Subject: tracked robot car for our ROS 2 courses

Hello,

We run robotics courses for colleges. We need a small tracked robot car that runs ROS 2, on which students learn mapping, navigation and vision. We expect to take 2,000 a year.

Our software is written for three units, so please build around them: a Raspberry Pi 5 (85 x 56 mm, M2.5 holes on 58 x 49), an LD19 lidar (38.6 mm square, 35 high, three M2.5 ears) and an Aurora 930 depth camera (76.5 x 21.8 x 20.7 mm, two M3 threads 38 mm apart in its back). The lidar must see all round and the camera straight ahead. Teachers add small modules of their own, so leave them spare fixing holes.

Each car is stored in a box 320 x 220 x 210 mm inside and should weigh no more than 2.2 kg. It must carry 1.4 kg of extra equipment, drive at 0.2 m/s or more, and turn on the spot fully loaded on hard classroom floors (friction about 0.4). It will meet cables and door sills up to 5 mm high, and we want 25 mm free under its belly. Students lean on things: whatever holds the sensors must take 10 N pressed down on it.

A lesson lasts one hour, at an average draw of 16 W from a 7.4 V battery on board. Our classrooms have 8.4 V, 1 A chargers with 5.5 x 2.1 mm plugs, and charging should not mean opening the car. The rooms are dry, at 10 to 35 °C. A teacher with hand tools must be able to change a damaged track, a wheel, a motor or the battery.

We can pay up to 400 euros a car at the works, electronics included, and those take the larger share. How and where it is made is up to you.

Kind regards

# The design

**What the brief asks in numbers**

At the limits the car weighs 2.2 + 1.4 = 3.6 kg, or 35 N. Turning on the spot is the hardest duty. With 135 mm between the end wheels and tracks 155 mm apart:

- Scrub moment, with four evenly loaded wheels a side that stand 45 mm from the middle on average: 0.4 x 35 x 0.045 = 0.63 N m.
- Force at each track: 0.63 / 0.155 = 4.1 N.
- Torque at a sprocket of 25.6 mm pitch radius: 0.10 N m. I allow half as much again for hinges and wheels, so 0.16 N m a side.

**Fitting two drives across the box**

1. *Motors back to back in the nose.* An in-line gearmotor with encoder is about 70 mm long. Two of them, two 2 mm walls and two 40 mm tracks with 7 mm gaps come to 238 mm, and the box has 220. A flat gearbox with an offset shaft needs 47.7 mm behind its face. Two fit between walls 97 mm apart with 1.6 mm to spare, and the car is 195 mm wide.

2. *Ratio 67:1.* It is rated 0.147 N m, a little under the 0.16 needed for a loaded turn, but gives 0.59 at the driver's 1.8 A limit. The 42:1 version is faster, but its rating scales to 0.092 N m, which is far too little. At 89 rpm, 16 teeth of 10 mm give 0.24 m/s unloaded. A special winding could give both, but the cost aim rules it out.

3. *Drive at the front.* This leaves the tail free for the charging socket and the battery plug. The price is that the pull runs over the top and round the idler. At peak it is 0.59 / 0.0256 = 23 N, so the idler carries 46 N.

**A hull that opens from below**

4. *Two channel walls, a belly plate and a deck.* A one-piece tub has fewer joints, but motors and battery would then come out upward, past the boards. Here the battery comes down on the belly plate. A motor backs off its pilot, slides 36 mm rearward in a keyhole past the other motor's 34 mm cap, and also comes out below.

5. *2 mm 5052 aluminium.* The payload's 14 N across 86 mm between deck screws gives 300 N mm. The 44 mm of solid deck between two openings sees 10 MPa.

**Tracks that a teacher can repair**

6. *Moulded links.* A one-piece belt has fewer parts, but one tear scraps it. Each side has 59 PA6 links of 10 mm pitch. One 1.2 mm steel pin runs through all nine knuckles of a hinge. Its knurled end bites 0.055 to 0.18 mm in the outer knuckle, and it can be drifted out from the other end.

7. *Two sprocket discs a side.* Their teeth enter two windows in each link. A hexagon hub drives the inner disc, and three pillars carry torque to the outer one. One pillar stands 1 mm further out, so the discs go together only with their teeth in line.

8. *Idler in a slot.* Forward, it slackens the loop by 7 mm for pinning. Rearward, it takes up 11 mm, more than one link.

**Crossing a cable with less of a jolt**

9. *Sprung wheels.* On fixed wheels, a 5 mm cable under an end wheel tips the car by 5/135, about 2°, and the scan with it. Springs take up part of that. Each of the eight road wheels has a 16 mm arm and a torsion spring of 3.2 N mm per degree, wound 12°. A wheel leaves its lower stop at 3.3 N and meets the upper one at 8.8 N, against an even share of 35 / 8 = 4.4 N. Lift is 7.6 mm, and 6.7 at the first wheel. The wheel bolt's tail meets the side plate's edge at both ends of travel, so no stop parts are needed.

10. *One wheel for ten places.* Road wheels and upper rollers are the same acetal moulding on two 634 bearings. The idler is larger and uses the same bearings.

**Seeing over everything**

11. *Lidar on a roof, camera on a shelf.* On the deck, the lidar would look into the boards. On a roof at 147 mm it scans at 176, above the camera's top at 138. The canopy is 1.5 mm sheet on two supports, with open sides for the computer's air.

12. *Hand load.* With 10 N near the top of the sloping screen, the front support takes 6.4 N. At 52.5 mm that is 336 N mm. Even if one 10 mm leg beside the screen's window carries it all, the stress is 90 MPa; 5052-H32 yields at about 190.

**Power and cables**

13. The pack is 7.4 V, 3,000 mAh, 44 x 105 x 18 mm, held by a padded strap. The controller board stands 19 mm above the computer, which leaves 6.5 mm of air over the fan. It carries the motor bridges and the computer's 5 V converter, which sits under a vented guard. A small hub board joins camera, lidar and controller to one USB port. Motor and charging leads rise through a lined opening behind the boards, the battery leads through one in front. No cable crosses a moving joint.

**How the pieces are made at 2,000 cars a year**

- Hull, canopy and its supports, camera brackets, strap, side plates and sprocket discs: laser-cut, bent where needed, anodised. No press tools. One side plate serves both sides.
- Suspension arms, 16,000: stamped in one stroke.
- Links, 236,000, wheels, 20,000, and idlers, 4,000: injection moulded. The links need side cores for their pin bores.
- Track pins: cold-headed wire, knurled.
- Hubs, sleeves and spacers: turned from bar.
- Springs: coiled, left- and right-handed.
- Foam mat and pads: die-cut.
- Controller and hub boards: etched FR4, reflow-soldered.
- Converter guard: routed from plain FR4.
- Bought: motors, bearings, battery, computer, sensors, stop button, fasteners.

**Order of assembly**

1. Press nuts and standoffs into the walls, fit the motors, and screw the walls to the belly plate.
2. Build wheels, arms and springs on the side plates, and screw these to the hull.
3. Fit sprockets, then tracks with the idlers forward. Close each track behind the hull and tension it.
4. Strap in the battery, unplugged. Lower the deck 14 mm ahead of its place and slide it back, so that its chin passes under the walls.
5. Fit the boards and their leads, then supports, canopy with lidar and stop button, and camera.
6. Plug in the battery through the open tail and fit the tail cover.

**Check against the brief**

- Given units: met; pillars on 58 x 49 mm for the computer, brackets 38 mm apart for the camera, three M2.5 nuts for the lidar.
- Box: met; 284 x 195 x 182 mm with the idlers fully back, in 320 x 220 x 210.
- Mass: about 2.0 kg by estimate, against 2.2. That is under a tenth to spare, so a first car must be weighed.
- 1.4 kg load: met for strength, 10 MPa in the deck against 190. The boards take much of the deck, so bulky loads need a frame on the spare holes.
- 0.2 m/s: 0.24 unloaded; loaded speed to be tested.
- Turning loaded: met by calculation for short spells, 0.16 against 0.59 N m. It is above the 0.147 rating, so the motors' heating in repeated turns must be worked out before release.
- 5 mm sills: to be tested. At 4.4 N the first wheel has about 5.5 mm of lift left, but the tracks' grip on a smooth edge is not worked out. The car still tips a little as it climbs.
- 25 mm under the belly: met with the load midway along the car, about 27 at the screw heads. Just inside the tracks, suspension nuts and bolt ends hang lower. A load set well to one end can use up that margin. Springs wound tightly enough to prevent that would no longer give under an empty car's end wheels at a cable, so the instructions in each box must have teachers fix heavy loads midway along the car, level with the lidar. The buyer has yet to be asked whether that limit suits.
- 10 N on the sensor mount: met, 90 MPa against 190.
- One hour: met by calculation, and still to be tested, also at 10 °C, where a lithium pack gives less. 22.2 Wh / 16 W = 1.39 h, or 1.11 h if charging stops a fifth short of full. A 2,200 mAh pack would save about 40 g, but its 16.3 Wh last 1.02 h, with no reserve. The charging diode leaves a pack slightly short of full, which outweighs that 2% to spare.
- Charging closed: met, by a 5.5 x 2.1 mm socket in the tail cover. If the pack's own protection were the only one and failed, a 12 V supply with the same plug could set the pack alight. The charging input therefore has its own cut-off on the controller board, which opens above 8.7 V. It must withstand 30 V, a rating that isn't in the model yet.
- Lidar and camera views: met. The scan at 176 mm clears the stop button's 159, and nothing ahead of the camera's face rises above 110, with its underside at 116.
- 35 °C: to be tested. The 5 V converter is estimated at 105 °C at 4 A, and at its limit at a lasting 5 A. It would burn a finger reaching for the main switch, so a vented FR4 guard covers it, 7 mm above the board and reaching at least 7 mm past its hot parts. The guard stays on for this test.
- Hand tools: met. A motor is the longest job: tail cover, track, sprocket, side plate and belly plate come off.
- Spare holes: met, 20 in the deck, four of them under the computer, and 10 in the roof.
- 400 euros: not costed; bought parts, making and assembly must be priced before release. The stock gear ratio, untooled sheet parts and shared wheels, links and side plates serve it.

Weak spots still open: the sprocket's middle overhangs the wall by 27 mm, which loads the gearbox bushes, so their life must be worked out; an arm's 0.2 mm float lets a wheel lean about 1.5°, so the track's guidance must be tested; and the suspension stops are bare metal, whose wear must be tested too.

A track can pull a finger into its sprocket with 23 N, and the main switch lies under the roof, out of quick reach. A red stop button therefore stands on the roof beside the lidar, its top at 159 mm, below the scan at 176. It latches, and cuts the motors' supply through a transistor that conducts only while the button's contact is closed, so a broken lead also stops the car. Once the button is released, the motors must wait for a new command; what ensures this isn't in the model yet. If the transistor failed closed, only the main switch would be left, so the need for a second cut-off must be settled before release.

design.py (build123d, millimetres) builds the pieces and their assembly, and ends with product, the parts list, where each made piece names the folder of its shop programs. Its other words: bodies: what moves as one, the first standing still; joins: how the copies of a body hold; joints: a tree, each at 0 in the pose drawn; stops: copies that meet at the end of a range; loops: pins that close a linkage; couples: gears, screws, belts and cables; rolls: how it runs on the floor; springs: their two ends; cables: drawn only; order: each copy with the way it comes from, and how far; show: about six seconds of the product at work; along: threaded on before the wire is fixed; carries: the load of its use; yearly: how many are made in a year; spec: the ratings, loads, sizes and flows of such a product; drives: what moves each axis; tools: tool points with their payload; tolerances: datums, sizes and fits that matter, by piece. Part 1 of 3:

FILE: design.py
"""Tracked ROS 2 robot car. +x is its left, -y its front; y = 0 is the sprocket axis."""

import cmath
import math

from build123d import *


SIDES = (1, -1)
UP, DOWN = (0, 0, 1), (0, 0, -1)
STANDING = (Align.CENTER, Align.CENTER, Align.MIN)
HANGING = (Align.CENTER, Align.CENTER, Align.MAX)


def both_sides(*points):
    return [(side * x, *rest) for x, *rest in points for side in SIDES]


# Sheet and holes. Every bend has an inside radius of one thickness.
PLATE, SHEET = 2, 1.5
M2_CLEAR, M25_CLEAR, M3_CLEAR, M3_WIDE, M4_CLEAR, CLINCH_HOLE, STANDOFF_HOLE, STUD_HOLE = 2.2, 2.7, 3.4, 3.6, 4.2, 4.2, 5.4, 2.5
RELIEF, EDGE_BREAK = 2, 0.3

# Hull: two channel walls with a pointed wing at each end, on a belly plate
HULL_X, DECK_Z, BELLY_Z = 50.5, 84, 32
WALL_X, RIM_Z, HULL_SCREW_X = HULL_X - PLATE, DECK_Z - PLATE, 43
HULL_FRONT, HULL_REAR = -17, 191
FLANGE_X, LUG_X, LUG_LENGTH = 41, 38, 12
WALL_LINE = [(LUG_X, BELLY_Z + PLATE / 2), (HULL_X - PLATE / 2, BELLY_Z + PLATE / 2), (HULL_X - PLATE / 2, RIM_Z - PLATE / 2), (LUG_X, RIM_Z - PLATE / 2)]
WING_TIP, WING_TOP_Y, WING_FOOT_Y = (-42, 66.5), -25, -23
WING_WINDOW = [(-38, 66.5), (-35, 60.5), (-31, 73)]
TAIL_WING_TIP, TAIL_WING_Y = (201, 70), 197
KEYHOLE = (36, 6.6)  # a gearmotor backs off its pilot, slides rearward past the other one and comes out through the belly
ROLLER_BOLT_ROOM = 6

# Deck, folded down into the faceted nose
DECK_X, NOSE_X, DECK_REAR, DECK_CORNER = 50, WALL_X - 0.3, 195, 4
BROW_Y, CREASE_Z, UPPER_SLOPE, LOWER_SLOPE, CHIN_END = -22.5, 55.5, 65, 62, -4
BROW = (BROW_Y, DECK_Z - PLATE / 2)
CREASE = (BROW_Y - (BROW[1] - CREASE_Z) / math.tan(math.radians(UPPER_SLOPE)), CREASE_Z)
CHIN_Z = BELLY_Z - PLATE / 2
CHIN = (CREASE[0] + (CREASE_Z - CHIN_Z) / math.tan(math.radians(LOWER_SLOPE)), CHIN_Z)
DECK_LINE = [(CHIN_END, CHIN_Z), CHIN, CREASE, BROW, (DECK_REAR, BROW[1])]
NOTCH = [(33, -1), (DECK_X, -1), (DECK_X, 3.8), (36, 3.8), (33, 1.6)]
NOSE_ARROW = [(0, 4.6), (4.2, 9.4), (-4.2, 9.4)]
DECK_SCREWS = both_sides(*[(HULL_SCREW_X, y) for y in (-10.5, 38, 133.5, 182.5)])
FRONT_OPENING, FRONT_CORNER, FRONT_OPENING_Y = (16, 36), 1, 39
LONG_SLOT, LONG_SLOT_Y = (70, 15), 108.5
LEAD_OPENING, LEAD_CORNER, LEAD_OPENING_Y = (36, 10), 4, 157.5
GROMMET_WALL, GROMMET_LIP, TRIM_LEG = 1, 1, 9
TIE_SLOTS, TIE_SLOT = both_sides((6.5, 0)), (20, 2)
DECK_SPARES = both_sides((22, -14), (14, -14), (38.5, 4.5), (25, 22.5), (25, 40), (22, 50), (38, 77), (37.5, 123), (21, 126), (38.5, 158))
NOSE_SCREWS, BELLY_SCREWS = both_sides((HULL_SCREW_X, -10.5)), both_sides(*[(HULL_SCREW_X, y) for y in (5, 87.5, 170)])

# Tail cover, battery strap and battery
TAIL_Y, TAIL_FLANGE_Y, TAIL_TOP_X, TAIL_SHOULDER_Z = 193.75, 179, 36, 78
TAIL_LINE = [(TAIL_FLANGE_Y, BELLY_Z - SHEET / 2), (TAIL_Y, BELLY_Z - SHEET / 2), (TAIL_Y, RIM_Z - SHEET / 2), (TAIL_FLANGE_Y, RIM_Z - SHEET / 2)]
TAIL_LOW_SCREWS, TAIL_TOP_SCREWS = both_sides((HULL_SCREW_X, 185)), both_sides((12, 185))
UNDER_SCREWS = NOSE_SCREWS + BELLY_SCREWS + TAIL_LOW_SCREWS
JACK_AT, JACK_HOLE = (-24, 62), 8.2
VENTS, VENT = [(x, 58) for x in range(-6, 31, 6)], (24, 3)
BATTERY, BATTERY_Y = (44, 105, 18), 110
XT30, XT30_NOSE, XT30_FOOT, XT30_PLUG, XT30_PITCH = (10.2, 5.2), (8.6, 3.6, 6), 3, 10, 5
MAT, PAD, PAD_CORNER, PAD_SQUEEZE = (44, 104, 2), (14, 20, 3), 3, 1
BATTERY_Z = BELLY_Z + MAT[2]
STRAP_WIDTH, STRAP_END, TOP_PAD_X = 24, 36, 8
STRAP_X, STRAP_Z = BATTERY[0] / 2 + PAD[2] - PAD_SQUEEZE + SHEET / 2, BATTERY_Z + BATTERY[2] + PAD[2] - PAD_SQUEEZE
STRAP_LINE = [(-STRAP_END, BELLY_Z + SHEET / 2), (-STRAP_X, BELLY_Z + SHEET / 2), (-STRAP_X, STRAP_Z + SHEET / 2)]
STRAP_LINE += [(-x, z) for x, z in reversed(STRAP_LINE)]
STRAP_SCREWS = both_sides((31, BATTERY_Y))
PAD_PLACES = [place for side in SIDES for place in (Pos(side * TOP_PAD_X, BATTERY_Y, STRAP_Z - PAD[2]), Pos(side * (STRAP_X - SHEET / 2), BATTERY_Y, BATTERY_Z + BATTERY[2] / 2) * Rot(0, -side * 90, 0))]

# Canopy on its two supports
CANOPY_X, ROOF_X, SHELF_Z, ROOF_Z, CANOPY_SCREW_X = 34, 41.5, 110, 147, 30
SHELF_FRONT, SHELF_REAR, SCREEN_SLOPE, ROOF_REAR = -5, 38, 61, 150
SILL = (SHELF_REAR, SHELF_Z - SHEET / 2)
EAVE = (SHELF_REAR + (ROOF_Z - SHELF_Z) / math.tan(math.radians(SCREEN_SLOPE)), ROOF_Z - SHEET / 2)
CANOPY_LINE = [(SHELF_FRONT, SILL[1]), SILL, EAVE, (ROOF_REAR, EAVE[1])]
ROOF_WIDENS, ROOF_NARROWS = (63, 72), 140
SCREEN_WINDOW, SCREEN_WINDOW_AT, WINDOW_CORNER = (48, 15), 25, 3.5
SCREEN_TRIANGLES = [[(22, 13), (22, 8), (27.5, 13)], [(30, 6.5), (30, 12), (24, 6.5)]]
ROOF_SPARES = both_sides((24.5, 67), (24.5, 105), (24.5, 125), (31.5, 125), (8, 125))
ROOF_SLOTS, ROOF_SLOT = both_sides((18, 115), (18, 135)), (18, M3_CLEAR)
LIDAR_SLOT_X, LIDAR_SLOT = 28, (12, 4.5)
STOP_AT, STOP_HOLE, STOP_DEEP = (31.5, 77), 12.2, 20
SHELF_SLOT, SHELF_SLOT_Y = (12, 3), 10
FOOT_WIDTH, FOOT_ARCH = 9, 3.8
FRONT_Y, FRONT_TOE, FRONT_BEVEL, FRONT_LEDGE = -10.5, -20.5, 5, 6
FRONT_TOP = SHELF_Z - 1.5 * SHEET
FRONT_LINE = [(FRONT_TOE, DECK_Z + SHEET / 2), (FRONT_Y, DECK_Z + SHEET / 2), (FRONT_Y, FRONT_TOP - FRONT_BEVEL), (FRONT_Y + FRONT_BEVEL, FRONT_TOP), (FRONT_LEDGE, FRONT_TOP)]
FRONT_ARROW = [(0, 95), (2.2, 98), (-2.2, 98)]
REAR_Y, REAR_TOE, REAR_BEVEL, REAR_LEDGE = 164.25, 174.5, 12, 139
REAR_TOP = ROOF_Z - 1.5 * SHEET
REAR_LINE = [(REAR_LEDGE, REAR_TOP), (REAR_Y - REAR_BEVEL, REAR_TOP), (REAR_Y, REAR_TOP - REAR_BEVEL), (REAR_Y, DECK_Z + SHEET / 2), (REAR_TOE, DECK_Z + SHEET / 2)]
REAR_WINDOW, REAR_HOLE, REAR_GRID, REAR_GRID_Z, REAR_SLOT = (48, 7), 4.5, (16.5, 20), 108, 20
FRONT_FEET, SHELF_SCREWS, ROOF_SCREWS, REAR_FEET = (both_sides((CANOPY_SCREW_X, y)) for y in (-16, -0.5, 145, 170))

# Depth camera on two angle brackets
CAMERA, CAMERA_FRONT, CAMERA_Z, CAMERA_BEZEL = (76.5, 20.7, 21.8), -4.3, 127, 2
CAMERA_BACK = CAMERA_FRONT + CAMERA[1]
CAMERA_SEAM, CAMERA_VENTS, CAMERA_VENT, CAMERA_VENT_PITCH = 18.5, 16, (10.5, 1.3), 3.2
LENSES = [(-20, 7.6), (0, 4), (10, 8.4), (20, 8.4)]
CAMERA_SCREW_X, BRACKET_WIDTH, BRACKET_SCREW_Y, BRACKET_END = 19, 11, 26, 5.5
BRACKET_LINE = [(CAMERA_BACK + SHEET / 2, CAMERA_Z + BRACKET_END), (CAMERA_BACK + SHEET / 2, SHELF_Z + SHEET / 2), (BRACKET_SCREW_Y + BRACKET_END, SHELF_Z + SHEET / 2)]
BRACKET_SCREWS = both_sides((CAMERA_SCREW_X, BRACKET_SCREW_Y))

# Lidar, with the three ears of the LD19 pattern
LIDAR_Y, LIDAR_SIDE, LIDAR_CORNER, LIDAR_SEAM, LIDAR_SHOULDER, LIDAR_WINDOW_D, LIDAR_HIGH = 86.5, 38.6, 3.5, 17.5, 22.5, 35.3, 35
LIDAR_LID, LIDAR_LID_SCREWS, LIDAR_LID_SEAT = 37.6, [(15 * u, 15 * v) for u in SIDES for v in SIDES], 19.5
LIDAR_GROOVES, LIDAR_GROOVE_PITCH = (2, 4, 9, 13, 9, 7, 9, 13, 9, 4, 2), 2.5
LIDAR_WALL, LIDAR_HEAD_D, LIDAR_SPINDLE, LIDAR_SCAN_Z = 1.2, 31, (16, 6), 29
LIDAR_EARS, LIDAR_EAR, LIDAR_SOCKET_Z = [(-8.5, -23.4), (-8.5, 23.4), (23.4, 0)], 2.5, 8.5
LIDAR_SCREWS = [(x, LIDAR_Y + y) for x, y in LIDAR_EARS]

# Boards. The stack has the Raspberry Pi's outline and holes; places on a board count from its middle.
PCB, STACK, STACK_AT, STACK_CORNER = 1.6, (85, 56), (1, 118.5), 3
STACK_HOLES = [(x, y) for x in (-39, 19) for y in (-24.5, 24.5)]
STACK_POSTS = [(STACK_AT[0] + x, STACK_AT[1] + y) for x, y in STACK_HOLES]
LOWER_PILLAR, UPPER_PILLAR, PILLAR_STUD, PILLAR_HEX = 10, 19, 6, 4.7
COMPUTER_Z = DECK_Z + LOWER_PILLAR
CONTROLLER_Z = COMPUTER_Z + PCB + UPPER_PILLAR
CARD_X, PORT_X, NETWORK_Y, USB_Y, USB_Z = -41, 45, -17.8, (1.1, 19), (4, 12.4)
CHIP_HIGH, COOLER_AT, COOLER_PLATE, COOLER_HIGH, FAN_AT, FAN_SIDE = 2.4, (-12, -0.5), (53, 39, 1.6), 8.5, (-3, 2.5), 30
COOLER_TOP, PUSH_PINS, PUSH_PIN_HOLE = CHIP_HIGH + COOLER_PLATE[2], [(-39, -18.5), (19, 18.5)], 3
FAN_PORT, FAN_SOCKET, FAN_PLUG = (24.4, 24), (3, 6, 4.3), (1.8, 5, 4.3)
USB_C = (8.9, 7.3, 3.2)
EDGE_Y = USB_C[1] / 2 - STACK[1] / 2 - 1
COMPUTER_POWER, VIDEO_PORTS = (-31.3, EDGE_Y), [(-16.7, EDGE_Y), (-3.3, EDGE_Y)]
TERMINAL_AT, TERMINAL_PITCH, TERMINAL_WIRE_Z = (-27.5, -23.5), 5, 3.5
SWITCH_AT, BUZZER_AT, BUTTONS_AT = (-38, -10), (28, -21), [(-37.5, 5), (-37.5, 15)]
POWER_PORT, SERIAL_PORT = (-12, EDGE_Y), (3, EDGE_Y)
CHARGE_PORT = (12.1, -24.5)
STOP_PORT = (27, -6)
GUARD, GUARD_AT, GUARD_GAP, GUARD_HOLES = (44, 32), (-8, 2), 7, [(-18.5, -12.5), (18.5, 12.5)]  # over the 5 V converter, too low for a fingertip
GUARD_VENTS, GUARD_VENT, GUARD_VENT_PITCH = 6, (22, 3), 5
MOTOR_PORTS = [(x, 24.5) for x in (-26.5, -10.5, 5.5, 31)]
SPARE_PORTS = [(39, y) for y in (-6.5, 4.5, 15.5)]
SERVO_PORTS = [(38, -25 + 3.6 * k) for k in range(4)]
HUB, HUB_CORNER_R, HUB_AT, HUB_SPACER, HUB_HOLES = (38, 22), 1.5, (0, 72), 3, [(-16, -8), (16, 8)]
HUB_Z = DECK_Z + HUB_SPACER
HUB_POSTS = [(HUB_AT[0] + x, HUB_AT[1] + y) for x, y in HUB_HOLES]
HUB_UPSTREAM, HUB_LIDAR, HUB_PORTS = (HUB[0] / 2 + 1 - USB_C[1] / 2, -2), (-13, 2), [(-5, 7.5), (6.5, 7.5)]
SOCKET_DEEP, SOCKET_HIGH, PLUG_HIGH, USB_PLUG = 4.5, 6, 8, (11, 10, 5)

# Gearmotor
GEARBOX, GEARBOX_LID, GEARBOX_CORNER, SHAFT_FROM_END = (64.4, 38, 12), 5, 12.5, 12.9
GEARBOX_MIDDLE = GEARBOX[0] / 2 - SHAFT_FROM_END
GEARBOX_HOLES = [(GEARBOX_MIDDLE + u * 50 / 2, v * 26.5 / 2) for u in SIDES for v in SIDES]
SHAFT_D, SHAFT_FLAT, SHAFT_OUT, BOSS_D = 6, 5.4, 14.5, 12
CAN_D, CAN_AT, CAN_END, CAP_END, MOTOR_SOCKET = 33, 31, 34.5, 47.7, (43, -39)

# Track
TRACK_X, TRACK_WIDTH, PITCH, LINK_THICK = 77.5, 40, 10, 3.4
RIB_HIGH, RIB_BEVEL, RIB_SECTION = 2, 1.4, [(-1.1, -1.1), (-0.2, -3.7), (2, -3.7), (2.9, -1.1)]
KNUCKLE_EDGES, KNUCKLE_PLAY, KNUCKLE_ROOM = (2, 6.6, 12, 17), 0.2, 2
DISC_OFFSET, TOOTH_WINDOW = 9.5, (3, 4.4)
HORN_HIGH, HORN_ROOT, HORN_TIP = 6.5, (6.5, 2, 5), (6.55, 1.3, 2.4)  # a wheel stops the track after 0.55 of side shift, 0.65 before a horn could reach its arm
PIN_D, PIN_LENGTH, PIN_POINT, PIN_KNURL = 1.2, 39.6, 0.3, (1.35, 2.7)  # one pin through all nine knuckles, held by its knurled end and drifted out from the other
PIN_SEAT, PIN_FREE, PIN_LEAD_IN = 1.25, 1.4, 0.2
PIN_SEAT_BAND, PIN_KNURL_BAND = (-0.045, 0.045), (0, 0.035)  # the smallest knurl still bites in the widest seat, and the wire passes the narrowest
PIN_PLAY = (PIN_FREE - PIN_D) / 2  # a link's bores lie this much closer than the pitch, so that a pulled track has the sprocket's pitch
PIN_Z = RIB_HIGH + LINK_THICK / 2
LINK_COUNT, LINK_BEND = 59, (-11, 49)  # a link folds back until its rib stops it, and inward until the horns meet

# Sprocket
SPROCKET_Z, TEETH, ROOT_R, TIP_R, TOOTH_ROOT, TOOTH_FLANK, TOOTH_CORNER = 56.5, 16, 23.3, 27.3, 3.8, 10, 0.6
PITCH_R = PITCH / 2 / math.sin(math.pi / TEETH)
SPOKES, DISC_WINDOW, DISC_WINDOW_ARC = 3, (10, 18), 76
PILLAR_RADII = (14, 13, 13)  # one pillar stands further out, so that the discs go together only with their teeth in line
PILLARS = [cmath.rect(r, math.tau * k / SPOKES) for k, r in enumerate(PILLAR_RADII)]
DISC_PILLAR = 2 * DISC_OFFSET - PLATE
INNER_DISC_X, OUTER_DISC_X = (TRACK_X + side * DISC_OFFSET - PLATE / 2 for side in (-1, 1))
HUB_HEX, HUB_START, HUB_BORE_DEEP, HUB_THREAD_DEEP, SET_SCREW_AT, HUB_CHAMFER = 13, 51.5, 14, 8, 3.5, 0.5
HUB_LENGTH, HUB_CORNER = OUTER_DISC_X - HUB_START, (2, 1.2)
HEX_PLAY = 0.4  # across the flats, for a laser-cut hexagon on drawn bar; the centre screw clamps the sprocket against this play

# Wheels on pairs of 634 bearings
WHEEL_R, WHEEL_WIDTH, WHEEL_FACE_R, WHEEL_GROOVE_R, WHEEL_RIDGE = 12, 10.2, 9.7, 10.2, (1.8, 2.9)
BEARING_BORE, BEARING_D, BEARING_WIDTH, INNER_RING_D, SHIELD_D = 4, 16, 5, 8, 13.6
SEAT_D, WEB_BORE, SHIM = BEARING_D - 0.08, INNER_RING_D + 0.4, 1  # the web stops both outer rings, is as thick as the shim and keeps it on the axis
IDLER_R, IDLER_RIM_R, IDLER_HUB_R, IDLER_WEB = 21, 16.8, 10.5, 3
WHEEL_Z = PIN_Z + LINK_THICK / 2 + WHEEL_R
FIRST_LIFT = 0.9  # the first wheel rides on the rising links
LAST_CORNER = 7  # a taut track hugs the last wheel; this one leaves the ground a little behind it
AXLES = [(20.5 + 45 * k, WHEEL_Z + FIRST_LIFT * (k == 0)) for k in range(4)]
ROLLER, IDLER = (174, 68.5), (209.3, 43)  # the idler is drawn back in its slot to take up 59 whole links
IDLER_SLOT = (IDLER[0] - 4, IDLER[0] + 6)  # forward it slackens the track by 7 for pinning; rearward it takes up 11, more than a link
STACK_IN, STACK_OUT = (TRACK_X + side * (BEARING_WIDTH + SHIM / 2) for side in (-1, 1))

# Side plates and suspension
SIDE_GAP = 8
SIDE_IN, SIDE_OUT = HULL_X + SIDE_GAP, HULL_X + SIDE_GAP + PLATE
ARM_LENGTH, ARM_DROOP, ARM_X, ARM_BORE = 16, 43, 67, 6.1
ARM_R = 6.5  # at full bump the first arm's end, behind its wheel, stays clear of the inner sprocket disc's teeth
PIVOTS = [(y + ARM_LENGTH * math.cos(math.radians(ARM_DROOP)), z + ARM_LENGTH * math.sin(math.radians(ARM_DROOP))) for y, z in AXLES]
ANCHOR_RISE = 12.5
ANCHORS = [(y, z + ANCHOR_RISE) for y, z in PIVOTS]
SPACER_D, JOURNAL_D, ARM_FLOAT = 8, 5.9, 0.2
SLEEVE_COLLAR, WHEEL_SPACER, AXLE_SPACER = ARM_X - SIDE_OUT, STACK_IN - ARM_X - PLATE, STACK_IN - SIDE_OUT
# A spring gives 3.2 N mm a degree. Its wheel leaves the droop stop at 3.3 N, carries 3.9 N with the payload aboard, and meets the bump stop at 8.8 N
WIRE, COIL_R, COIL_TURNS, ANCHOR_HOOK_R, HOOK_WRAP, PRELOAD = 1.2, 5.2, 3, 2.4, 270, 12
TANG_AT, TANG_BEND, TANG_END, TANG_SLOT = 9.5, 2.4, 2.4, 1.6  # the spring's end is bent outward through a slot in the arm
M3_WASHER, M4_WASHER = (3.2, 7, 0.5), (4.3, 9, 0.8)
SIDE_TOP, SIDE_EDGE_Z, SIDE_TOE_Y, SIDE_TAIL_R, SIDE_TAIL_Y, HUB_CLEAR = 72, 27, 10, 11, IDLER_SLOT[1] + 7.5, 18
# The wheel bolt's tail swings between the plate's lower edge and the upright front of the lobe under its pivot
DROOP_STOP = BEARING_BORE / 2 - ARM_LENGTH * math.cos(math.radians(ARM_DROOP))
STOP_TOE = [(DROOP_STOP, 15.5), (-6.5, 15.5), (-2, 20)]
LOBE = [(-14, SIDE_EDGE_Z), (DROOP_STOP, 23), *STOP_TOE, (7, 20), (9.5, 23), (14, SIDE_EDGE_Z)]
BAYS = [22.5 + 40 * k for k in range(4)]
UPPER_SCREW_Y = (36, BAYS[1] + 16.5, BAYS[2] + 16.5)  # the first keeps clear of a motor screw
SIDE_SCREWS = [(y, 43.5) for y in BAYS] + [(y, 67.5) for y in UPPER_SCREW_Y] + [(182, 50.5)]
UPPER_WINDOW = [(-2.5, 50.5), (1.5, 50.5), (11, 66), (-16.5, 66)]
LOWER_WINDOW = [(7, 45), (29.5, 48.5), (18.5, 59.5), (16, 59.5), (7, 46.5)]
LAST_WINDOW = [(8, 42), (25.5, 47.5), (25.5, 50.5), (21, 52), (15.5, 56.5), (8.5, 47.5)]


def section(line, thickness):
    """A strip bent along its middle line, seen end-on."""
    points = [complex(*p) for p in line]
    ways = [(b - a) / abs(b - a) for a, b in zip(points, points[1:])]
    turns = list(zip(ways[:1] + ways, ways + ways[-1:]))
    mitres = [0.5j * thickness * (a + b) / (1 + (b / a).real) for a, b in turns]
    left, right = ([((p + side * m).real, (p + side * m).imag) for p, m in zip(points, mitres)] for side in SIDES)
    with BuildSketch() as strip:
        Polygon(*right, *reversed(left), align=None)
        for (a, b), *corners in list(zip(turns, left, right))[1:-1]:
            inside, outside = corners if (b / a).imag > 0 else corners[::-1]
            fillet(strip.vertices().sort_by_distance((*inside, 0))[0], thickness)
            fillet(strip.vertices().sort_by_distance((*outside, 0))[0], 2 * thickness)
    return strip.sketch


def facet(start, end):
    """The middle plane of a bent strip's flat; its y runs from start toward end."""
    return Plane((0, *start), x_dir=(1, 0, 0), z_dir=(0, start[1] - end[1], end[0] - start[0]))


def mirrored(outline, side):
    return [(side * x, y) for x, y in outline][::side]


def make_left_wall():
    with BuildPart() as wall:
        extrude(Plane.XZ.offset(-HULL_FRONT) * section(WALL_LINE, PLATE), amount=HULL_REAR - HULL_FRONT, dir=(0, 1, 0))
        # The top flange is cut back between the lugs that take the deck's screws
        with BuildSketch(Plane.XY.offset(RIM_Z)):
            with Locations((0, (HULL_FRONT + HULL_REAR) / 2)):
                Rectangle(2 * FLANGE_X, HULL_REAR - HULL_FRONT)
            with Locations(DECK_SCREWS):
                RectangleRounded(2 * (HULL_SCREW_X - LUG_X), LUG_LENGTH, 2, mode=Mode.SUBTRACT)
        extrude(amount=-PLATE, mode=Mode.SUBTRACT)
        # Wings, parted from the bends by reliefs
        low, high = BELLY_Z + 2.5 * PLATE, RIM_Z - 2.5 * PLATE
        with BuildSketch(Plane.YZ.offset(WALL_X)) as wings:
            for root, way, top_y, tip, foot_y in ((HULL_FRONT, -1, WING_TOP_Y, WING_TIP, WING_FOOT_Y), (HULL_REAR, 1, TAIL_WING_Y, TAIL_WING_TIP, TAIL_WING_Y)):
                slit = root + way * RELIEF
                outline = [(root, low), (slit, low), (slit, BELLY_Z), (foot_y, BELLY_Z), tip, (top_y, RIM_Z), (slit, RIM_Z), (slit, high), (root, high)]
                Polygon(*outline[::way], align=None)
                fillet(wings.vertices().sort_by_distance((*tip, 0))[0], 3)
            Polygon(*WING_WINDOW, align=None, mode=Mode.SUBTRACT)
        extrude(amount=PLATE)
        with BuildSketch(Plane.YZ.offset(WALL_X)):
            with Locations((0, SPROCKET_Z)):
                Circle(BOSS_D / 2 + 0.15)
                with Locations((KEYHOLE[0] / 2, 0)):
                    SlotCenterToCenter(*KEYHOLE)
                with Locations(GEARBOX_HOLES):
                    Circle(M3_WIDE / 2)
            with Locations(SIDE_SCREWS):
                Circle(STANDOFF_HOLE / 2)
            with Locations(ROLLER):
                Circle(ROLLER_BOLT_ROOM / 2)
        extrude(amount=PLATE, mode=Mode.SUBTRACT)
        with Locations([(x, y, z) for places, z in ((DECK_SCREWS, RIM_Z), (UNDER_SCREWS, BELLY_Z + PLATE)) for x, y in places if x > 0]):
            Hole(CLINCH_HOLE / 2, PLATE)
    return wall.part


def make_right_wall():
    with BuildPart() as wall:
        mirror(make_left_wall(), about=Plane.YZ)
    return wall.part


def make_belly_plate():
    with BuildPart() as plate:
        with BuildSketch(Plane.XY.offset(BELLY_Z)):
            with Locations((0, (CHIN_END + TAIL_FLANGE_Y) / 2)):
                RectangleRounded(2 * NOSE_X, TAIL_FLANGE_Y - CHIN_END - 1, 2)
        extrude(amount=-PLATE)
        with Locations(BELLY_SCREWS + STRAP_SCREWS):
            with Locations((0, 0, BELLY_Z)):
                Hole(M3_CLEAR / 2)
    return plate.part


def make_deck():
    with BuildPart() as deck:
        extrude(Plane.YZ * section(DECK_LINE, PLATE), amount=DECK_X, both=True)
        with BuildSketch():
            half = [(NOSE_X, WING_TIP[0]), (NOSE_X, HULL_FRONT), (DECK_X, HULL_FRONT + DECK_CORNER), (DECK_X, DECK_REAR - DECK_CORNER), (DECK_X - DECK_CORNER, DECK_REAR)]
            Polygon(*half, *mirrored(half, -1), align=None)
        extrude(amount=DECK_Z, mode=Mode.INTERSECT)
        with BuildSketch(Plane.XY.offset(BELLY_Z)):
            with Locations(NOSE_SCREWS):
                Circle(M3_CLEAR / 2)
            with Locations([(side * DECK_X, CHIN_END) for side in SIDES]):
                Rectangle(2 * (DECK_X - NOSE_X), 2 * (CHIN_END - HULL_FRONT))
        extrude(amount=-PLATE, mode=Mode.SUBTRACT)
        # Notches at both ends of the crease, and the arrow above it
        with BuildSketch(facet(CREASE, BROW), facet(CREASE, CHIN)):
            for side in SIDES:
                Polygon(*mirrored(NOTCH, side), align=None)
        extrude(amount=PLATE, both=True, mode=Mode.SUBTRACT)
        with BuildSketch(facet(CREASE, BROW)):
            Polygon(*NOSE_ARROW, align=None)
        extrude(amount=PLATE, both=True, mode=Mode.SUBTRACT)
        with BuildSketch(Plane.XY.offset(DECK_Z)):
            with Locations((0, FRONT_OPENING_Y)):
                RectangleRounded(*FRONT_OPENING, FRONT_CORNER)
            with Locations((0, LONG_SLOT_Y)):
                SlotOverall(*LONG_SLOT)
            with Locations((0, LEAD_OPENING_Y)):
                RectangleRounded(*LEAD_OPENING, LEAD_CORNER)
            with Locations(TIE_SLOTS):
                SlotOverall(*TIE_SLOT, rotation=90)
            for places, d in ((DECK_SCREWS + TAIL_TOP_SCREWS, M3_CLEAR), (FRONT_FEET + REAR_FEET, CLINCH_HOLE), (DECK_SPARES, M25_CLEAR), (STACK_POSTS, STUD_HOLE), (HUB_POSTS, 2)):
                with Locations(places):
                    Circle(d / 2)
        extrude(amount=-PLATE, mode=Mode.SUBTRACT)
    return deck.part


def make_tail_cover():
    with BuildPart() as cover:
        extrude(Plane.YZ * section(TAIL_LINE, SHEET), amount=NOSE_X, both=True)
        with BuildSketch(Plane.XZ.offset(-TAIL_FLANGE_Y)):
            with Locations([(side * NOSE_X, DECK_Z) for side in SIDES]):
                RectangleRounded(2 * (NOSE_X - TAIL_TOP_X), 2 * (DECK_Z - TAIL_SHOULDER_Z), 0.8)
        extrude(amount=TAIL_FLANGE_Y - DECK_REAR, mode=Mode.SUBTRACT)
        with BuildSketch(Plane.XZ.offset(-TAIL_Y)):
            with Locations(JACK_AT):
                Circle(JACK_HOLE / 2)
            with Locations(VENTS):
                SlotOverall(*VENT, rotation=90)
        extrude(amount=SHEET, both=True, mode=Mode.SUBTRACT)
        with Locations([(x, y, RIM_Z) for x, y in TAIL_TOP_SCREWS]):
            Hole(CLINCH_HOLE / 2, SHEET)
        with Locations([(x, y, BELLY_Z) for x, y in TAIL_LOW_SCREWS]):
            Hole(M3_CLEAR / 2, SHEET)
    return cover.part


def make_battery_strap():
    with BuildPart() as strap:
        extrude(Plane.XZ.offset(-BATTERY_Y) * section(STRAP_LINE, SHEET), amount=STRAP_WIDTH / 2, both=True)
        fillet(strap.edges().filter_by(Axis.Z).filter_by(lambda e: abs(e.center().X) > STRAP_END - 0.1), 3)
        with Locations([(x, y, BELLY_Z + SHEET) for x, y in STRAP_SCREWS]):
            Hole(CLINCH_HOLE / 2)
    return strap.part


def make_foam(length, width, thickness):
    with BuildPart() as foam:
        with BuildSketch():
            RectangleRounded(length, width, PAD_CORNER)
        extrude(amount=thickness)
    return foam.part


def make_battery_mat():
    return make_foam(*MAT)


def make_battery_pad():
    return make_foam(*PAD)


def between_feet():
    """What is cut from a support's lower edge, so that it stands on two feet."""
    with BuildSketch(Plane.XZ) as arch:
        with Locations((0, DECK_Z)):
            RectangleRounded(2 * (CANOPY_X - FOOT_WIDTH), 2 * FOOT_ARCH, 0.75)
    return arch.sketch


def make_front_support():
    with BuildPart() as support:
        extrude(Plane.YZ * section(FRONT_LINE, SHEET), amount=CANOPY_X, both=True)
        extrude(between_feet(), amount=-FRONT_TOE, both=True, mode=Mode.SUBTRACT)
        fillet(support.edges().filter_by(Axis.Z).group_by(Axis.Y)[0], 3.5)
        with BuildSketch(Plane.XZ.offset(-FRONT_Y)):
            Polygon(*FRONT_ARROW, align=None)
        extrude(amount=SHEET, both=True, mode=Mode.SUBTRACT)
        with Locations([(x, y, DECK_Z + SHEET) for x, y in FRONT_FEET]):
            Hole(M3_CLEAR / 2, SHEET)
        with Locations([(x, y, SHELF_Z - SHEET) for x, y in SHELF_SCREWS]):
            Hole(CLINCH_HOLE / 2, SHEET)
    return support.part


def make_rear_support():
    with BuildPart() as support:
        extrude(Plane.YZ * section(REAR_LINE, SHEET), amount=CANOPY_X, both=True)
        extrude(between_feet(), amount=REAR_TOE, both=True, mode=Mode.SUBTRACT)
        fillet(support.edges().filter_by(Axis.Z).group_by(Axis.Y)[-1], 3.5)
        with BuildSketch(facet(*REAR_LINE[1:3])) as window:
            with Locations((0, math.dist(*REAR_LINE[1:3]) / 2)):
                Rectangle(*REAR_WINDOW)
            chamfer(window.vertices(), 2.5)
        extrude(amount=SHEET, both=True, mode=Mode.SUBTRACT)
        with BuildSketch(Plane.XZ.offset(-REAR_Y)):
            with Locations((0, REAR_GRID_Z)):
                with GridLocations(*REAR_GRID, 4, 2):
                    Circle(REAR_HOLE / 2)
                with GridLocations(2 * REAR_GRID[0], 0, 2, 1):
                    SlotOverall(REAR_SLOT, REAR_HOLE)
        extrude(amount=SHEET, both=True, mode=Mode.SUBTRACT)
        with Locations([(x, y, DECK_Z + SHEET) for x, y in REAR_FEET]):
            Hole(M3_CLEAR / 2, SHEET)
        with Locations([(x, y, ROOF_Z - SHEET) for x, y in ROOF_SCREWS]):
            Hole(CLINCH_HOLE / 2, SHEET)
    return support.part


def make_canopy():
    with BuildPart() as canopy:
        extrude(Plane.YZ * section(CANOPY_LINE, SHEET), amount=ROOF_X, both=True)
        with BuildSketch() as plan:
            half = [(CANOPY_X, SHELF_FRONT), (CANOPY_X, ROOF_WIDENS[0]), (ROOF_X, ROOF_WIDENS[1]), (ROOF_X, ROOF_NARROWS), (CANOPY_X, ROOF_REAR)]
            Polygon(*half, *mirrored(half, -1), align=None)
            fillet(plan.vertices(), 2)
        extrude(amount=ROOF_Z, mode=Mode.INTERSECT)
        with BuildSketch(facet(SILL, EAVE)) as windows:
            with Locations((0, SCREEN_WINDOW_AT)):
                Rectangle(*SCREEN_WINDOW)
            chamfer(windows.vertices(), WINDOW_CORNER)
            for triangle in SCREEN_TRIANGLES:
                for side in SIDES:
                    Polygon(*mirrored(triangle, side), align=None)
        extrude(amount=SHEET, both=True, mode=Mode.SUBTRACT)
        with BuildSketch(Plane.XY.offset(ROOF_Z)):
            with Locations(ROOF_SPARES + ROOF_SCREWS):
                Circle(M3_CLEAR / 2)
            with Locations(STOP_AT):
                Circle(STOP_HOLE / 2)
            with Locations(LIDAR_SCREWS):
                Circle(CLINCH_HOLE / 2)
            with Locations(ROOF_SLOTS):
                SlotOverall(*ROOF_SLOT)
            with Locations((-LIDAR_SLOT_X, LIDAR_Y)):
                SlotOverall(*LIDAR_SLOT, rotation=90)
        extrude(amount=-SHEET, mode=Mode.SUBTRACT)
        with BuildSketch(Plane.XY.offset(SHELF_Z)):
            with Locations(SHELF_SCREWS):
                Circle(M3_CLEAR / 2)
            with Locations(BRACKET_SCREWS):
                Circle(CLINCH_HOLE / 2)
            with Locations((0, SHELF_SLOT_Y)):
                SlotOverall(*SHELF_SLOT)
        extrude(amount=-SHEET, mode=Mode.SUBTRACT)
    return canopy.part


def make_camera_bracket():
    with BuildPart() as bracket:
        extrude(Plane.YZ * section(BRACKET_LINE, SHEET), amount=BRACKET_WIDTH / 2, both=True)
        fillet(bracket.edges().filter_by(Axis.Z).group_by(Axis.Y)[-1] + bracket.edges().filter_by(Axis.Y).group_by(Axis.Z)[-1], 2.5)
        with Locations((0, BRACKET_SCREW_Y, SHELF_Z + SHEET), Plane((0, CAMERA_BACK + SHEET, CAMERA_Z), z_dir=(0, 1, 0))):
            Hole(M3_CLEAR / 2)
    return bracket.part


def make_side_plate():
    with BuildPart() as plate:
        with BuildSketch() as outline:
            nose_r = SIDE_TOP - SPROCKET_Z
            lobes = [(y + dy, z) for y, _ in PIVOTS for dy, z in LOBE][:-2]
            front = [(-nose_r, SIDE_TOP), (-nose_r, SPROCKET_Z - nose_r / 2), (SIDE_TOE_Y, SIDE_EDGE_Z)]
            rear = [(SIDE_TAIL_Y, IDLER[1] - SIDE_TAIL_R + 2), (SIDE_TAIL_Y, IDLER[1] + SIDE_TAIL_R / 2), (ROLLER[0] + SIDE_TAIL_R / 2, SIDE_TOP + 3), (ROLLER[0] - SIDE_TAIL_R, SIDE_TOP + 3), (ROLLER[0] - 2 * SIDE_TAIL_R, SIDE_TOP)]
            Polygon(*front, *lobes, *rear, align=None)
            for corners, radius in ((front[:1], nose_r - 1), (front[1:] + rear, 7), (lobes, 1)):
                fillet([outline.vertices().sort_by_distance((*p, 0))[0] for p in corners], radius)
            with Locations([(y, 0) for y in BAYS[1:]]):
                Polygon(*UPPER_WINDOW, align=None, mode=Mode.SUBTRACT)
            with Locations([(y, 0) for y in BAYS[:-1]]):
                Polygon(*LOWER_WINDOW, align=None, mode=Mode.SUBTRACT)
            with Locations((BAYS[-1], 0)):
                Polygon(*LAST_WINDOW, align=None, mode=Mode.SUBTRACT)
            fillet([v for wire in outline.face().inner_wires() for v in wire.vertices()], 0.8)
            SlotCenterPoint((sum(IDLER_SLOT) / 2, IDLER[1]), (IDLER_SLOT[1], IDLER[1]), M4_CLEAR, mode=Mode.SUBTRACT)
        extrude(amount=PLATE)
        for places, d in ((SIDE_SCREWS + ANCHORS, M3_CLEAR), (PIVOTS + [ROLLER], M4_CLEAR), ([(0, SPROCKET_Z)], HUB_CLEAR)):
            with Locations(places):
                Hole(d / 2)
    return plate.part


# The spring runs clockwise from the anchor's hook, round the sleeve, to its tang in the arm, so that load winds it tighter
COIL_IN = 90 - math.degrees(math.acos((COIL_R + ANCHOR_HOOK_R) / ANCHOR_RISE))
COIL_OUT = 180 + ARM_DROOP + math.degrees(math.acos(COIL_R / TANG_AT))
COIL_WRAP = 360 * COIL_TURNS + (COIL_IN - COIL_OUT) % 360
COIL_HIGH = SLEEVE_COLLAR - WIRE
COIL_PITCH = COIL_HIGH * 360 / COIL_WRAP
ARM_WAY, LEG_WAY = (cmath.rect(1, math.radians(angle)) for angle in (180 + ARM_DROOP, COIL_OUT - 90))
LEG = math.sqrt(TANG_AT**2 - COIL_R**2) - TANG_BEND
# The slot's ends in the arm; the wire bears on its lower flank
TANG_SLOT_ENDS = [TANG_AT - LEG_WAY / ARM_WAY * complex(back, (TANG_SLOT - WIRE) / 2) for back in (0, TANG_BEND)]


def make_suspension_arm():
    with BuildPart() as arm:
        with BuildSketch():
            SlotCenterPoint((ARM_LENGTH / 2, 0), (ARM_LENGTH, 0), 2 * ARM_R)
            middle, end = sum(TANG_SLOT_ENDS) / 2, TANG_SLOT_ENDS[0]
            SlotCenterPoint((middle.real, middle.imag), (end.real, end.imag), TANG_SLOT, mode=Mode.SUBTRACT)
        extrude(amount=PLATE)
        Hole(ARM_BORE / 2)
        with Locations((ARM_LENGTH, 0)):
            Hole(M4_CLEAR / 2)
    return arm.part


def make_pivot_sleeve():
    with BuildPart() as sleeve:
        Cylinder(SPACER_D / 2, SLEEVE_COLLAR, align=STANDING)
        Cylinder(JOURNAL_D / 2, SLEEVE_COLLAR + PLATE + ARM_FLOAT, align=STANDING)
        ends = sleeve.edges().filter_by(GeomType.CIRCLE).sort_by(Axis.Z)
        chamfer([ends[0], ends[-1]], EDGE_BREAK)
        Hole(M4_CLEAR / 2)
    return sleeve.part


def make_spacer(length):
    with BuildPart() as spacer:
        Cylinder(SPACER_D / 2, length, align=STANDING)
        chamfer(spacer.edges().filter_by(GeomType.CIRCLE), EDGE_BREAK)
        Hole(M4_CLEAR / 2)
    return spacer.part


def make_wheel_spacer():
    return make_spacer(WHEEL_SPACER)


def make_axle_spacer():
    return make_spacer(AXLE_SPACER)


def make_spring(side):
    """Lies on the side plate, z = 0 in the middle of the anchor's hook; side says which way the coil grows."""
    with BuildPart() as spring:
        with BuildLine():
            anchor_hook = CenterArc((0, ANCHOR_RISE), ANCHOR_HOOK_R, COIL_IN + 180 - HOOK_WRAP, HOOK_WRAP)
            helix = Edge.make_helix(COIL_PITCH, COIL_HIGH, COIL_R, normal=(0, 0, 1), lefthand=True).rotate(Axis.Z, COIL_IN)
            Line(anchor_hook @ 1, helix @ 0)
            add(helix)
            leg = Line(helix @ 1, helix @ 1 + Vector(LEG_WAY.real, LEG_WAY.imag) * LEG)
            bend = TangentArc(leg @ 1, leg @ 1 + (leg % 1 + Vector(UP)) * TANG_BEND, tangent=leg % 1)
            Line(bend @ 1, bend @ 1 + Vector(UP) * TANG_END)
        with BuildSketch(Plane(anchor_hook @ 0, z_dir=anchor_hook % 0)):
            Circle(WIRE / 2)
        sweep(transition=Transition.TRANSFORMED)
        if side < 0:
            mirror(about=Plane.XY, mode=Mode.REPLACE)
    return spring.part


def make_left_spring():
    return make_spring(1)


def make_right_spring():
    return make_spring(-1)


def wheel_body(rim):
    """The profile to revolve: a half rim, from the wheel's face inward, and its mirror image, round two bearing seats and the web between them."""
    seat = [(WEB_BORE / 2, SHIM / 2), (SEAT_D / 2, SHIM / 2), (SEAT_D / 2, WHEEL_WIDTH / 2 - 0.3), (SEAT_D / 2 + 0.3, WHEEL_WIDTH / 2)]
    half = seat + rim
    with BuildSketch(Plane.XZ) as profile:
        Polygon(*[(r, -z) for r, z in half], *[p for p in reversed(half) if p[1]], align=None)
    return profile.sketch


WHEEL_RIM = [(WHEEL_FACE_R, WHEEL_WIDTH / 2), (WHEEL_R, WHEEL_RIDGE[1]), (WHEEL_R, WHEEL_RIDGE[0]), (WHEEL_GROOVE_R, 0)]


def make_wheel():
    with BuildPart() as wheel:
        revolve(wheel_body(WHEEL_RIM), Axis.Z)
    return wheel.part


def make_idler():
    face, web, draft = WHEEL_WIDTH / 2, IDLER_WEB / 2, 0.15
    rim = [(IDLER_HUB_R - draft, face), (IDLER_HUB_R, web + 0.6), (IDLER_HUB_R + 0.6, web), (IDLER_RIM_R - 0.6, web), (IDLER_RIM_R, web + 0.6), (IDLER_RIM_R + draft, face), (IDLER_R - 2, face), (IDLER_R - draft, face - 1), (IDLER_R, 0)]
    with BuildPart() as idler:
        revolve(wheel_body(rim), Axis.Z)
    return idler.part


def sprocket_outline():
    """A tooth and a spoke lie on x. The flanks lean no more than the angle of friction, so that pull doesn't lift a link."""
    foot = ROOT_R - 0.3
    with BuildSketch() as tooth:
        with Locations(((foot + TIP_R) / 2, 0)):
            Trapezoid(TOOTH_ROOT, TIP_R - foot, 90 - TOOTH_FLANK, rotation=-90)
        fillet(tooth.vertices().group_by(Axis.X)[-1], TOOTH_CORNER)
    with BuildSketch() as disc:
        Circle(ROOT_R)
        with PolarLocations(0, TEETH):
            add(tooth.sketch)
        for spoke in range(SPOKES):
            start = (spoke + 0.5) * 360 / SPOKES - DISC_WINDOW_ARC / 2
            with BuildLine():
                inner = CenterArc((0, 0), DISC_WINDOW[0], start + 8, DISC_WINDOW_ARC - 16)
                outer = CenterArc((0, 0), DISC_WINDOW[1], start, DISC_WINDOW_ARC)
                Line(inner @ 0, outer @ 0)
                Line(inner @ 1, outer @ 1)
            make_face(mode=Mode.SUBTRACT)
        fillet([v for wire in disc.face().inner_wires() for v in wire.vertices()], 0.8)
        with Locations([(p.real, p.imag) for p in PILLARS]):
            Circle(M3_CLEAR / 2, mode=Mode.SUBTRACT)
    return disc.sketch


def make_outer_sprocket_disc():
    with BuildPart() as disc:
        extrude(sprocket_outline(), amount=PLATE)
        Hole(M3_CLEAR / 2)
    return disc.part


def make_inner_sprocket_disc():
    with BuildPart() as disc:
        extrude(sprocket_outline(), amount=PLATE)
        with BuildSketch():
            RegularPolygon((HUB_HEX + HEX_PLAY) / 2, 6, major_radius=False, rotation=30)  # driven by the hub's hexagon
        extrude(amount=PLATE, mode=Mode.SUBTRACT)
    return disc.part


def make_drive_hub():
    with BuildPart() as hub:
        with BuildSketch():
            RegularPolygon(HUB_HEX / 2, 6, major_radius=False, rotation=30)
        extrude(amount=HUB_LENGTH)
        with BuildSketch(Plane.XZ):
            bore, flat, corner, taper = SHAFT_D / 2, HUB_HEX / 2, HUB_HEX / 2 + HUB_CORNER[0], HUB_CORNER[1]
            Polygon((0, HUB_BORE_DEEP), (bore, HUB_BORE_DEEP), (bore, HUB_CHAMFER), (bore + HUB_CHAMFER, 0), (flat, 0), (corner, taper), (corner, HUB_LENGTH - taper), (flat, HUB_LENGTH), (0, HUB_LENGTH), align=None)
        revolve(axis=Axis.Z, mode=Mode.INTERSECT)
        with Locations((0, 0, HUB_LENGTH)):
            Hole(1.5, HUB_THREAD_DEEP)
        with Locations(Plane((-HUB_HEX / 2, 0, SET_SCREW_AT), z_dir=(-1, 0, 0))):
            Hole(1.5, HUB_HEX / 2)
    return hub.part


def knuckle_gaps(ribbed_end):
    """Middle and width of each gap, across the link, at one of its ends."""
    edges = sorted(side * x for x in (*KNUCKLE_EDGES, TRACK_WIDTH / 2 + 1) for side in SIDES)
    return [((a + b) / 2, b - a + KNUCKLE_PLAY) for a, b in list(zip(edges, edges[1:]))[0 if ribbed_end else 1::2]]

def make_track_link():
    """The hinge over the rib lies on x, the other one pitch along y; the horns point up."""
    with BuildPart() as link:
        with BuildSketch(Plane.YZ):
            with Locations((PITCH / 2, 0)):
                SlotCenterToCenter(PITCH, LINK_THICK)
        extrude(amount=TRACK_WIDTH / 2, both=True)
        with BuildSketch(Plane.YZ):
            Polygon(*RIB_SECTION, align=None)
        extrude(amount=KNUCKLE_EDGES[-1] - KNUCKLE_PLAY / 2, both=True)
        chamfer(link.edges().group_by(Axis.Z)[0].filter_by(Axis.Y), RIB_BEVEL)
        for y, ribbed_end in ((0, True), (PITCH, False)):
            for x, width in knuckle_gaps(ribbed_end):
                with Locations((x, y, 0)):
                    Box(width, 2 * KNUCKLE_ROOM, LINK_THICK + 2 * KNUCKLE_PLAY, mode=Mode.SUBTRACT)
        with Locations(both_sides((DISC_OFFSET, PITCH / 2, 0))):
            Box(*TOOTH_WINDOW, LINK_THICK, mode=Mode.SUBTRACT)
        for side in SIDES:
            for z, (x, *size) in ((LINK_THICK / 2, HORN_ROOT), (LINK_THICK / 2 + HORN_HIGH, HORN_TIP)):
                with BuildSketch(Plane((side * x, PITCH / 2, z))):
                    Rectangle(*size)
            loft(ruled=True)
            with Locations(Plane((side * TRACK_WIDTH / 2, PITCH, 0), z_dir=(side, 0, 0))):
                CounterSinkHole(PIN_SEAT / 2, PIN_SEAT / 2 + PIN_LEAD_IN, TRACK_WIDTH / 2, 90)
        with Locations(Plane((TRACK_WIDTH / 2, PIN_PLAY, 0), z_dir=(1, 0, 0))):
            Hole(PIN_FREE / 2, TRACK_WIDTH)
    return link.part


PIN_OUTLINE = [(0, 0), (PIN_D / 2 - PIN_POINT, 0), (PIN_D / 2, 2 * PIN_POINT), (PIN_D / 2, PIN_LENGTH - PIN_KNURL[1] - 0.1), (PIN_KNURL[0] / 2, PIN_LENGTH - PIN_KNURL[1]), (PIN_KNURL[0] / 2, PIN_LENGTH), (0, PIN_LENGTH)]


def make_track_pin():
    """Pointed at z = 0; the knurled end is pressed flush into a link's outer knuckle."""
    with BuildPart() as pin:
        with BuildSketch(Plane.XZ):
            Polygon(*PIN_OUTLINE, align=None)
        revolve(axis=Axis.Z)
    return pin.part


def make_controller_board():
    with BuildPart() as board:
        with BuildSketch():
            RectangleRounded(*STACK, STACK_CORNER)
        extrude(amount=PCB)
        with Locations(STACK_HOLES):
            Hole(M25_CLEAR / 2)
    return board.part


def make_hub_board():
    with BuildPart() as board:
        with BuildSketch():
            RectangleRounded(*HUB, HUB_CORNER_R)
        extrude(amount=PCB)
        with Locations(HUB_HOLES):
            Hole(M2_CLEAR / 2)
    return board.part


def make_converter_guard():
    with BuildPart() as guard:
        with BuildSketch():
            RectangleRounded(*GUARD, STACK_CORNER)
            with GridLocations(GUARD_VENT_PITCH, 0, GUARD_VENTS, 1):
                SlotOverall(*GUARD_VENT, rotation=90, mode=Mode.SUBTRACT)
            with Locations(GUARD_HOLES):
                Circle(M25_CLEAR / 2, mode=Mode.SUBTRACT)
        extrude(amount=PCB)
    return guard.part


MOTOR_SOCKET_PLACE = Plane((MOTOR_SOCKET[0], 0, MOTOR_SOCKET[1]), x_dir=(0, 1, 0), z_dir=(1, 0, 0)).location
LIDAR_SOCKET_PLACE = Plane((SOCKET_HIGH + 1 - LIDAR_SIDE / 2, 0, LIDAR_SOCKET_Z), x_dir=(0, 1, 0), z_dir=(-1, 0, 0)).location
CAMERA_SOCKET_PLACE = Plane((0, CAMERA[1] - SOCKET_HIGH, 2), x_dir=(1, 0, 0), z_dir=(0, 1, 0)).location


# Bought units
def make_gearmotor():
    """The mounting face is z = 0; the motor and its encoder lie behind it, along x."""
    with BuildPart() as motor:
        with BuildSketch():
            with Locations((GEARBOX_MIDDLE, 0)):
                RectangleRounded(*GEARBOX[:2], GEARBOX_CORNER)
        extrude(amount=-GEARBOX[2])
        with Locations((0, 0, 1.5)):
            Cylinder(BOSS_D / 2, GEARBOX[2] + 4.5, align=HANGING)
        with Locations((CAN_AT, 0, 0)):
            Cylinder(CAN_D / 2, CAN_END, align=HANGING)
        with Locations(GEARBOX_HOLES):
            Hole(1.5, GEARBOX[2])
            Hole(1.55, GEARBOX_LID)
        with Locations((0, 0, 1.5)):
            Cylinder(SHAFT_D / 2 + 0.02, GEARBOX[2] + 1.5, align=HANGING, mode=Mode.SUBTRACT)
    return motor.part


def make_motor_encoder():
    """Hall board under its cap; the motor is ordered with its JST XH six-way socket facing along the gearbox."""
    with BuildPart() as cap:
        with Locations((CAN_AT, 0, -CAN_END)):
            Cylinder(CAN_D / 2 + 0.5, CAP_END - CAN_END, align=HANGING)
        fillet(cap.edges().sort_by(Axis.Z)[0], 1.5)
        with Locations(MOTOR_SOCKET_PLACE):
            Box(17.4, 5.8, SOCKET_HIGH, align=STANDING)
            with Locations((0, 0, 1.5)):
                Box(*plug_size(6, 2.5), SOCKET_HIGH, align=STANDING, mode=Mode.SUBTRACT)
    return cap.part


def make_motor_shaft():
    with BuildPart() as shaft:
        with Locations((0, 0, SHAFT_OUT)):
            Cylinder(SHAFT_D / 2 - 0.01, SHAFT_OUT + GEARBOX[2] - 0.1, align=HANGING)
        chamfer(shaft.edges().sort_by(Axis.Z)[-1], 0.4)
        with Locations((-SHAFT_FLAT, 0, SHAFT_OUT)):
            Box(SHAFT_D, SHAFT_D, 12, align=HANGING, mode=Mode.SUBTRACT)
    return shaft.part


def make_ring(bore, outside, high):
    with BuildPart() as ring:
        Cylinder(outside / 2, high, align=STANDING)
        Hole(bore / 2)
    return ring.part


def make_bearing_outer_ring():
    with BuildPart() as ring:
        Cylinder(BEARING_D / 2, BEARING_WIDTH, align=STANDING)
        chamfer(ring.edges().filter_by(GeomType.CIRCLE), 0.3)
        with Locations((0, 0, 0), (0, 0, BEARING_WIDTH)):
            Cylinder(SHIELD_D / 2, 0.6, mode=Mode.SUBTRACT)
        Hole(INNER_RING_D / 2 + 0.03)
    return ring.part


def make_battery():
    with BuildPart() as battery:
        Box(*BATTERY, align=STANDING)
        fillet(battery.edges(), 2)
    return battery.part


def keyed_block(width, high, length):
    """The XT30's section, with two bevels that make it go in one way only."""
    with BuildPart() as block:
        with BuildSketch() as outline:
            Rectangle(width, high)
            chamfer(outline.vertices().group_by(Axis.X)[0], high / 4)
        extrude(amount=length)
    return block.part


def make_battery_socket():
    """Two-pole XT30 on the protection board at the pack's end"""
    with BuildPart() as socket:
        add(keyed_block(*XT30, XT30_FOOT))
        with Locations((0, 0, XT30_FOOT)):
            add(keyed_block(*XT30_NOSE))
    return socket.part


def make_battery_plug():
    with BuildPart() as plug:
        add(keyed_block(*XT30, XT30_PLUG))
        add(keyed_block(XT30_NOSE[0] - 0.04, XT30_NOSE[1] - 0.04, XT30_NOSE[2] + 0.5), mode=Mode.SUBTRACT)
    return plug.part


def make_lining(length, width, corner):
    """A rubber channel that grips the edge of an opening in the deck, whose top is z = 0."""
    with BuildPart() as lining:
        for reach, low, high in ((GROMMET_LIP, -PLATE - GROMMET_WALL, -PLATE), (0, -PLATE, 0), (GROMMET_LIP, 0, GROMMET_WALL)):
            with BuildSketch(Plane.XY.offset(low)):
                RectangleRounded(length + 2 * reach, width + 2 * reach, corner + reach)
                RectangleRounded(length - 2 * GROMMET_WALL, width - 2 * GROMMET_WALL, max(corner - GROMMET_WALL, 0.5), mode=Mode.SUBTRACT)
            extrude(amount=high - low)
    return lining.part


def make_lead_grommet():
    return make_lining(*LEAD_OPENING, LEAD_CORNER)


def make_edge_trim():
    """Laid round the rear end of the front opening, where the battery's leads rise."""
    with BuildPart() as trim:
        add(make_lining(*FRONT_OPENING, FRONT_CORNER))
        split(bisect_by=Plane((0, FRONT_OPENING[1] / 2 - TRIM_LEG, 0), z_dir=(0, 1, 0)))
    return trim.part


def make_charging_socket():
    with BuildPart() as socket:
        Cylinder(5, 2, align=STANDING)
        Cylinder(4, 8, align=HANGING)
        Cylinder(3.25, 13, align=HANGING)
        with Locations((0, 0, 2)):
            Hole(2.85, 10)
        Cylinder(1, 9, align=HANGING)
    return socket.part


def make_stop_button():
    """Its bezel lies on the roof, at z = 0; pressed, the head stays down until it is released."""
    with BuildPart() as button:
        Cylinder(8, 2, align=STANDING)
        Cylinder(5, 8, align=STANDING)
        with Locations((0, 0, 6)):
            Cylinder(8, 6, align=STANDING)
        fillet(button.edges().sort_by(Axis.Z)[-1], 2)
        Cylinder(6, 10, align=HANGING)
        Cylinder(5.5, STOP_DEEP, align=HANGING)
    return button.part


def make_lidar_base():
    with BuildPart() as base:
        with BuildSketch():
            RectangleRounded(LIDAR_SIDE, LIDAR_SIDE, LIDAR_CORNER)
        extrude(amount=LIDAR_SEAM, taper=1.5)
        for k, rise in enumerate(LIDAR_GROOVES):
            with Locations(((k - len(LIDAR_GROOVES) // 2) * LIDAR_GROOVE_PITCH, -LIDAR_SIDE / 2, 0)):
                Box(0.5, 1.2, rise, align=STANDING, mode=Mode.SUBTRACT)
        with BuildSketch():
            for x, y in LIDAR_EARS:
                root = (x, math.copysign(LIDAR_SIDE / 3, y)) if y else (LIDAR_SIDE / 3, 0)
                SlotCenterPoint(((x + root[0]) / 2, (y + root[1]) / 2), (x, y), 7)
            with Locations(LIDAR_EARS):
                Circle(M25_CLEAR / 2, mode=Mode.SUBTRACT)
        extrude(amount=LIDAR_EAR)
        with Locations((0, 0, LIDAR_SEAM)):
            Hole(LIDAR_SPINDLE[0] / 2 + 0.05, LIDAR_SPINDLE[1])
            with Locations(LIDAR_LID_SCREWS):
                Hole(1, 6)
        with Locations(LIDAR_SOCKET_PLACE), Locations((0, 0, 1.5)):
            Box(*plug_size(4, 1.5), SOCKET_HIGH, align=STANDING, mode=Mode.SUBTRACT)
    return base.part


def make_lidar_cover():
    """The lid and its closed infrared window stand still; the arrow marks the scan's zero."""
    with BuildPart() as cover:
        with BuildSketch(Plane.XY.offset(LIDAR_SEAM)):
            RectangleRounded(LIDAR_LID, LIDAR_LID, LIDAR_CORNER - 0.5)
        extrude(amount=LIDAR_SHOULDER - LIDAR_SEAM)
        chamfer(cover.edges().filter_by(Axis.Z, reverse=True), EDGE_BREAK)
        with Locations((0, 0, LIDAR_SEAM)):
            Cylinder(LIDAR_WINDOW_D / 2, LIDAR_HIGH - LIDAR_SEAM, align=STANDING)
            chamfer(cover.edges().sort_by(Axis.Z)[-1], 0.4)
            Cylinder(LIDAR_WINDOW_D / 2 - LIDAR_WALL, LIDAR_HIGH - LIDAR_SEAM - LIDAR_WALL, align=STANDING, mode=Mode.SUBTRACT)
        with Locations([(*at, LIDAR_SHOULDER) for at in LIDAR_LID_SCREWS]):
            CounterBoreHole(M2_CLEAR / 2, 2.1, LIDAR_SHOULDER - LIDAR_LID_SEAT)
        with BuildSketch(Plane((0, 3 - LIDAR_WINDOW_D / 2, LIDAR_HIGH))):
            RegularPolygon(1.3, 3, rotation=-90)
        extrude(amount=-0.3, mode=Mode.SUBTRACT)
    return cover.part


def make_lidar_head():
    """The ranging head turns inside the cover, with one opening for its laser and one for its receiver"""
    with BuildPart() as head:
        with Locations((0, 0, LIDAR_HIGH - LIDAR_WALL - 1)):
            Cylinder(LIDAR_HEAD_D / 2, LIDAR_HIGH - LIDAR_WALL - LIDAR_SEAM - 2, align=HANGING)
        with Locations((0, 0, LIDAR_SEAM - LIDAR_SPINDLE[1] + 0.1)):
            Cylinder(LIDAR_SPINDLE[0] / 2, LIDAR_SPINDLE[1] + 1, align=STANDING)
        with Locations([Plane((side * 4, -LIDAR_HEAD_D / 2, LIDAR_SCAN_Z), z_dir=(0, -1, 0)) for side in SIDES]):
            Hole(2.5, 4)
    return head.part
